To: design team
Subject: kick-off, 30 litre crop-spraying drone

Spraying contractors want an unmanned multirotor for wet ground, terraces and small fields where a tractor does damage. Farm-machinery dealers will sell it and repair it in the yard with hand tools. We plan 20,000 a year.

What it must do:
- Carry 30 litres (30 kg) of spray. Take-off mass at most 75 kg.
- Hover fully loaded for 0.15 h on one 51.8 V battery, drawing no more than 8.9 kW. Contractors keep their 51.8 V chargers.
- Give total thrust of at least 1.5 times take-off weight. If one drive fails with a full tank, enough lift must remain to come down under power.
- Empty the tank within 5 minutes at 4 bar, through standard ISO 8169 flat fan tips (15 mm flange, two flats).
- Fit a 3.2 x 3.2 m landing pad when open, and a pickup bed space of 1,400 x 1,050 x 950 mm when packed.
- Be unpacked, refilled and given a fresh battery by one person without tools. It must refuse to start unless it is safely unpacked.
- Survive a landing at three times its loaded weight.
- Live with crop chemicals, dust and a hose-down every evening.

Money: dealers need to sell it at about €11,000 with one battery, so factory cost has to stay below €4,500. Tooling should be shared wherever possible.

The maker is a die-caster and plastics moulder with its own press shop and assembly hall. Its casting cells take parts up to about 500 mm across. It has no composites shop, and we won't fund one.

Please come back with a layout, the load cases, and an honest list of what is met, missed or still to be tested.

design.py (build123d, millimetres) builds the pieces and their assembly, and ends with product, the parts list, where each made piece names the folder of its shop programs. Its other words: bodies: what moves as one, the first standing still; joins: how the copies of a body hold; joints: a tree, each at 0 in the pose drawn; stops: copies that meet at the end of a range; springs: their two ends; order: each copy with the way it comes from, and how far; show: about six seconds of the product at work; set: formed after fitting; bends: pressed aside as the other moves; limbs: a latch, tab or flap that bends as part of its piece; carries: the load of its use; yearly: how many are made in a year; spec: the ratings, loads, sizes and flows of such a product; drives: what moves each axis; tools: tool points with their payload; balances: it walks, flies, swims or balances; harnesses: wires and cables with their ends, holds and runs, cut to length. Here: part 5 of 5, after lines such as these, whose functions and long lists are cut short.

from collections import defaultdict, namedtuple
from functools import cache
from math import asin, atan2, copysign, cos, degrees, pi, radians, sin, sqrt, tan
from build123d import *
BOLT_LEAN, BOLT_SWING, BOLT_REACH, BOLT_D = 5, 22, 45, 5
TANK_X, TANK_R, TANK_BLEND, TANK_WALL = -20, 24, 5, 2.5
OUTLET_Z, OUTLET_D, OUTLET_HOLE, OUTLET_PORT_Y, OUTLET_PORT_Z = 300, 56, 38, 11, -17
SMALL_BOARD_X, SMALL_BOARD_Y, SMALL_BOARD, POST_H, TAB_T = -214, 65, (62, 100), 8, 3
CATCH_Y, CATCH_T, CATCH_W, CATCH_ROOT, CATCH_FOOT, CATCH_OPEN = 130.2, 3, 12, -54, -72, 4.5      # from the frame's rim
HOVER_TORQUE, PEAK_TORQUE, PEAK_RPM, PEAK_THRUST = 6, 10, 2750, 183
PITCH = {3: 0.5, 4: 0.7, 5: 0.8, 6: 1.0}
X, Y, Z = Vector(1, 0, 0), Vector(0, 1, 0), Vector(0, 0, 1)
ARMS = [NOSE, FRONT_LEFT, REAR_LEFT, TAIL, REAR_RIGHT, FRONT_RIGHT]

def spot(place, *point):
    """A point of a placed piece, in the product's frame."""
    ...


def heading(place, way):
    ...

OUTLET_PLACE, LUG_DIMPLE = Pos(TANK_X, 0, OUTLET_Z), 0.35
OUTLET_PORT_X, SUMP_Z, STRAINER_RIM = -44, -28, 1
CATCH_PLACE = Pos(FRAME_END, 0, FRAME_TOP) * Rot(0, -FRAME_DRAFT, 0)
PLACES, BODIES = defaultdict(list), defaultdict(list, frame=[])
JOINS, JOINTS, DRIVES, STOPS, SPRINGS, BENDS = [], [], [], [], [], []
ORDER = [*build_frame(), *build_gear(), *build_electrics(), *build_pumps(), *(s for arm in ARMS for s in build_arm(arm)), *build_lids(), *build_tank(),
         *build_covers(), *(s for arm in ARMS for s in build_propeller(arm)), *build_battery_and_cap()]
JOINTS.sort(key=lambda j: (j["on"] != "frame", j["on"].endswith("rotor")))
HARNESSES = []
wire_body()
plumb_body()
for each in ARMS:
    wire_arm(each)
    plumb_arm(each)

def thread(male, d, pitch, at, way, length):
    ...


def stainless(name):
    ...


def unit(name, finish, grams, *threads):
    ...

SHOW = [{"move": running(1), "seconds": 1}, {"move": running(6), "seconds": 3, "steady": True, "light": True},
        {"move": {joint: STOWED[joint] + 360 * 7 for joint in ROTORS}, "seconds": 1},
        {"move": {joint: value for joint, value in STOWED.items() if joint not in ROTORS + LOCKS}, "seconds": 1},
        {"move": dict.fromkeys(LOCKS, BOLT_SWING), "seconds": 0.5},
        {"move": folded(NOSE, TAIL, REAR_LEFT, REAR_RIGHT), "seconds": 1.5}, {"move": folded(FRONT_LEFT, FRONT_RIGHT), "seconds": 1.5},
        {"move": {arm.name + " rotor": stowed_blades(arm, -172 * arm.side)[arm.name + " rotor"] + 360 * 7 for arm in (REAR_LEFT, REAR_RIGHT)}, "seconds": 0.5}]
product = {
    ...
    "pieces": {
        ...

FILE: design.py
        "Blind rivet": unit("sealed stainless blind rivet 4.8 x 10", "stainless steel", 2) | {"set": True},
        "Lock magnet": {"bought": "MAGNET 6x3"},
        "Lock sensor": unit("potted reed sensor 0.5 A with leads", "black plastic", 2),
        "Drag ring": {"bought": "ORING 17x2.5"},
        "Hook bumper": {"bought": "FOOT 8x5"},
        "Rivet nut": unit("flush closed-end blind rivet nut M4", "stainless steel", 1.5, thread(False, 4, 0.7, (0, 0, 3.4), Z, 7.1)) | {"set": True},
        "Damper": unit("silicone gel vibration damper 8 x 8, M3", "black rubber", 1.5, thread(True, 3, 0.5, (0, 0, 0), -Z, 7), thread(False, 3, 0.5, (0, 0, POST_H), -Z, 4.5)),
        "Standoff": unit("knurled press-in standoff M3 x 8", "stainless steel", 1, thread(False, 3, 0.5, (0, 0, POST_H), -Z, 5)),
        "Clinch nut": stainless("CLINCH M4"),
        "Lock nut M3": stainless("ISO10511 M3"),
        "Lock nut M4": stainless("ISO10511 M4"),
        "Lock nut M5": stainless("ISO7040 M5"),
        "Lock nut M6": stainless("ISO7040 M6"),
        "Thin nut M5": stainless("ISO4035 M5"),
        "Thin nut M8": stainless("ISO4035 M8"),
        "Button screw M3x5": stainless("ISO7380 M3x5"),
        "Button screw M3x8": stainless("ISO7380 M3x8"),
        "Button screw M3x12": stainless("ISO7380 M3x12"),
        "Button screw M4x10": stainless("ISO7380 M4x10"),
        "Button screw M5x8": stainless("ISO7380 M5x8"),
        "Button screw M5x12": stainless("ISO7380 M5x12"),
        "Button screw M5x35": stainless("ISO7380 M5x35"),
        "Button screw M5x40": stainless("ISO7380 M5x40"),
        "Button screw M6x25": stainless("ISO7380 M6x25"),
        "Button screw M8x12": stainless("ISO7380 M8x12"),
        "Cap screw M4x8": stainless("ISO4762 M4x8"),
        "Cap screw M4x10": stainless("ISO4762 M4x10"),
        "Cap screw M4x12": stainless("ISO4762 M4x12"),
        "Cap screw M4x16": stainless("ISO4762 M4x16"),
        "Cap screw M5x10": stainless("ISO4762 M5x10"),
        "Cap screw M5x12": stainless("ISO4762 M5x12"),
        "Cap screw M5x50": stainless("ISO4762 M5x50"),
        "Cap screw M5x55": unit("fully threaded stainless cap screw M5 x 55 with nylon patch", "stainless steel", 9, thread(True, BOLT_D, PITCH[BOLT_D], (0, 0, 0), -Z, 55)),
        "Cap screw M5x110": stainless("ISO4762 M5x110"),
        "Cap screw M6x12": stainless("ISO4762 M6x12"),
        "Tapping screw 2.2x6.5": stainless("TAPPING 2.2x6.5"),
        "Tapping screw 3.5x13": stainless("TAPPING 3.5x13"),
    },
    "bodies": BODIES,
    "joins": JOINS,
    "joints": JOINTS,
    "stops": STOPS,
    "springs": SPRINGS,
    "bends": BENDS,
    "limbs": [{"name": "battery catch", "of": "Battery catch-1", "box": [[-CATCH_W - 1, CATCH_Y - 5, CATCH_ROOT + 2], [1, CATCH_Y + 10, 25]],
               "at": spot(CATCH_PLACE, -CATCH_W / 2, CATCH_Y + CATCH_T / 2, CATCH_ROOT + 2), "axis": heading(CATCH_PLACE, -X), "range": [0, CATCH_OPEN]}],
    "drives": DRIVES,
    "balances": True,
    "tools": [{"on": "Tank-1", "at": [TANK_X, 0, 520], "payload_kg": 30}],
    "carries": [{"on": ["Tank-1"], "newtons": 300}],
    "order": ORDER,
    "harnesses": HARNESSES,
    "show": SHOW,
    "spec": {"grams": 36500, "volts": 51.8, "watts": 8900, "run_hours": 0.15,
             "loads": [{"on": f"Hub plate-{k + 1}", "newtons": PEAK_THRUST, "way": Z} for k in range(len(ARMS))] + [{"in": "Nozzle body-1", "bar": 4}],
             "flows": [{"of": "water", "bar": 4, "in": spot(OUTLET_PLACE, OUTLET_PORT_X + 3, OUTLET_PORT_Y, OUTLET_PORT_Z),
                        "out": spot(PLACES["Spray tip"][0], 0, 0, -3), "bore": 2.5}]},
}
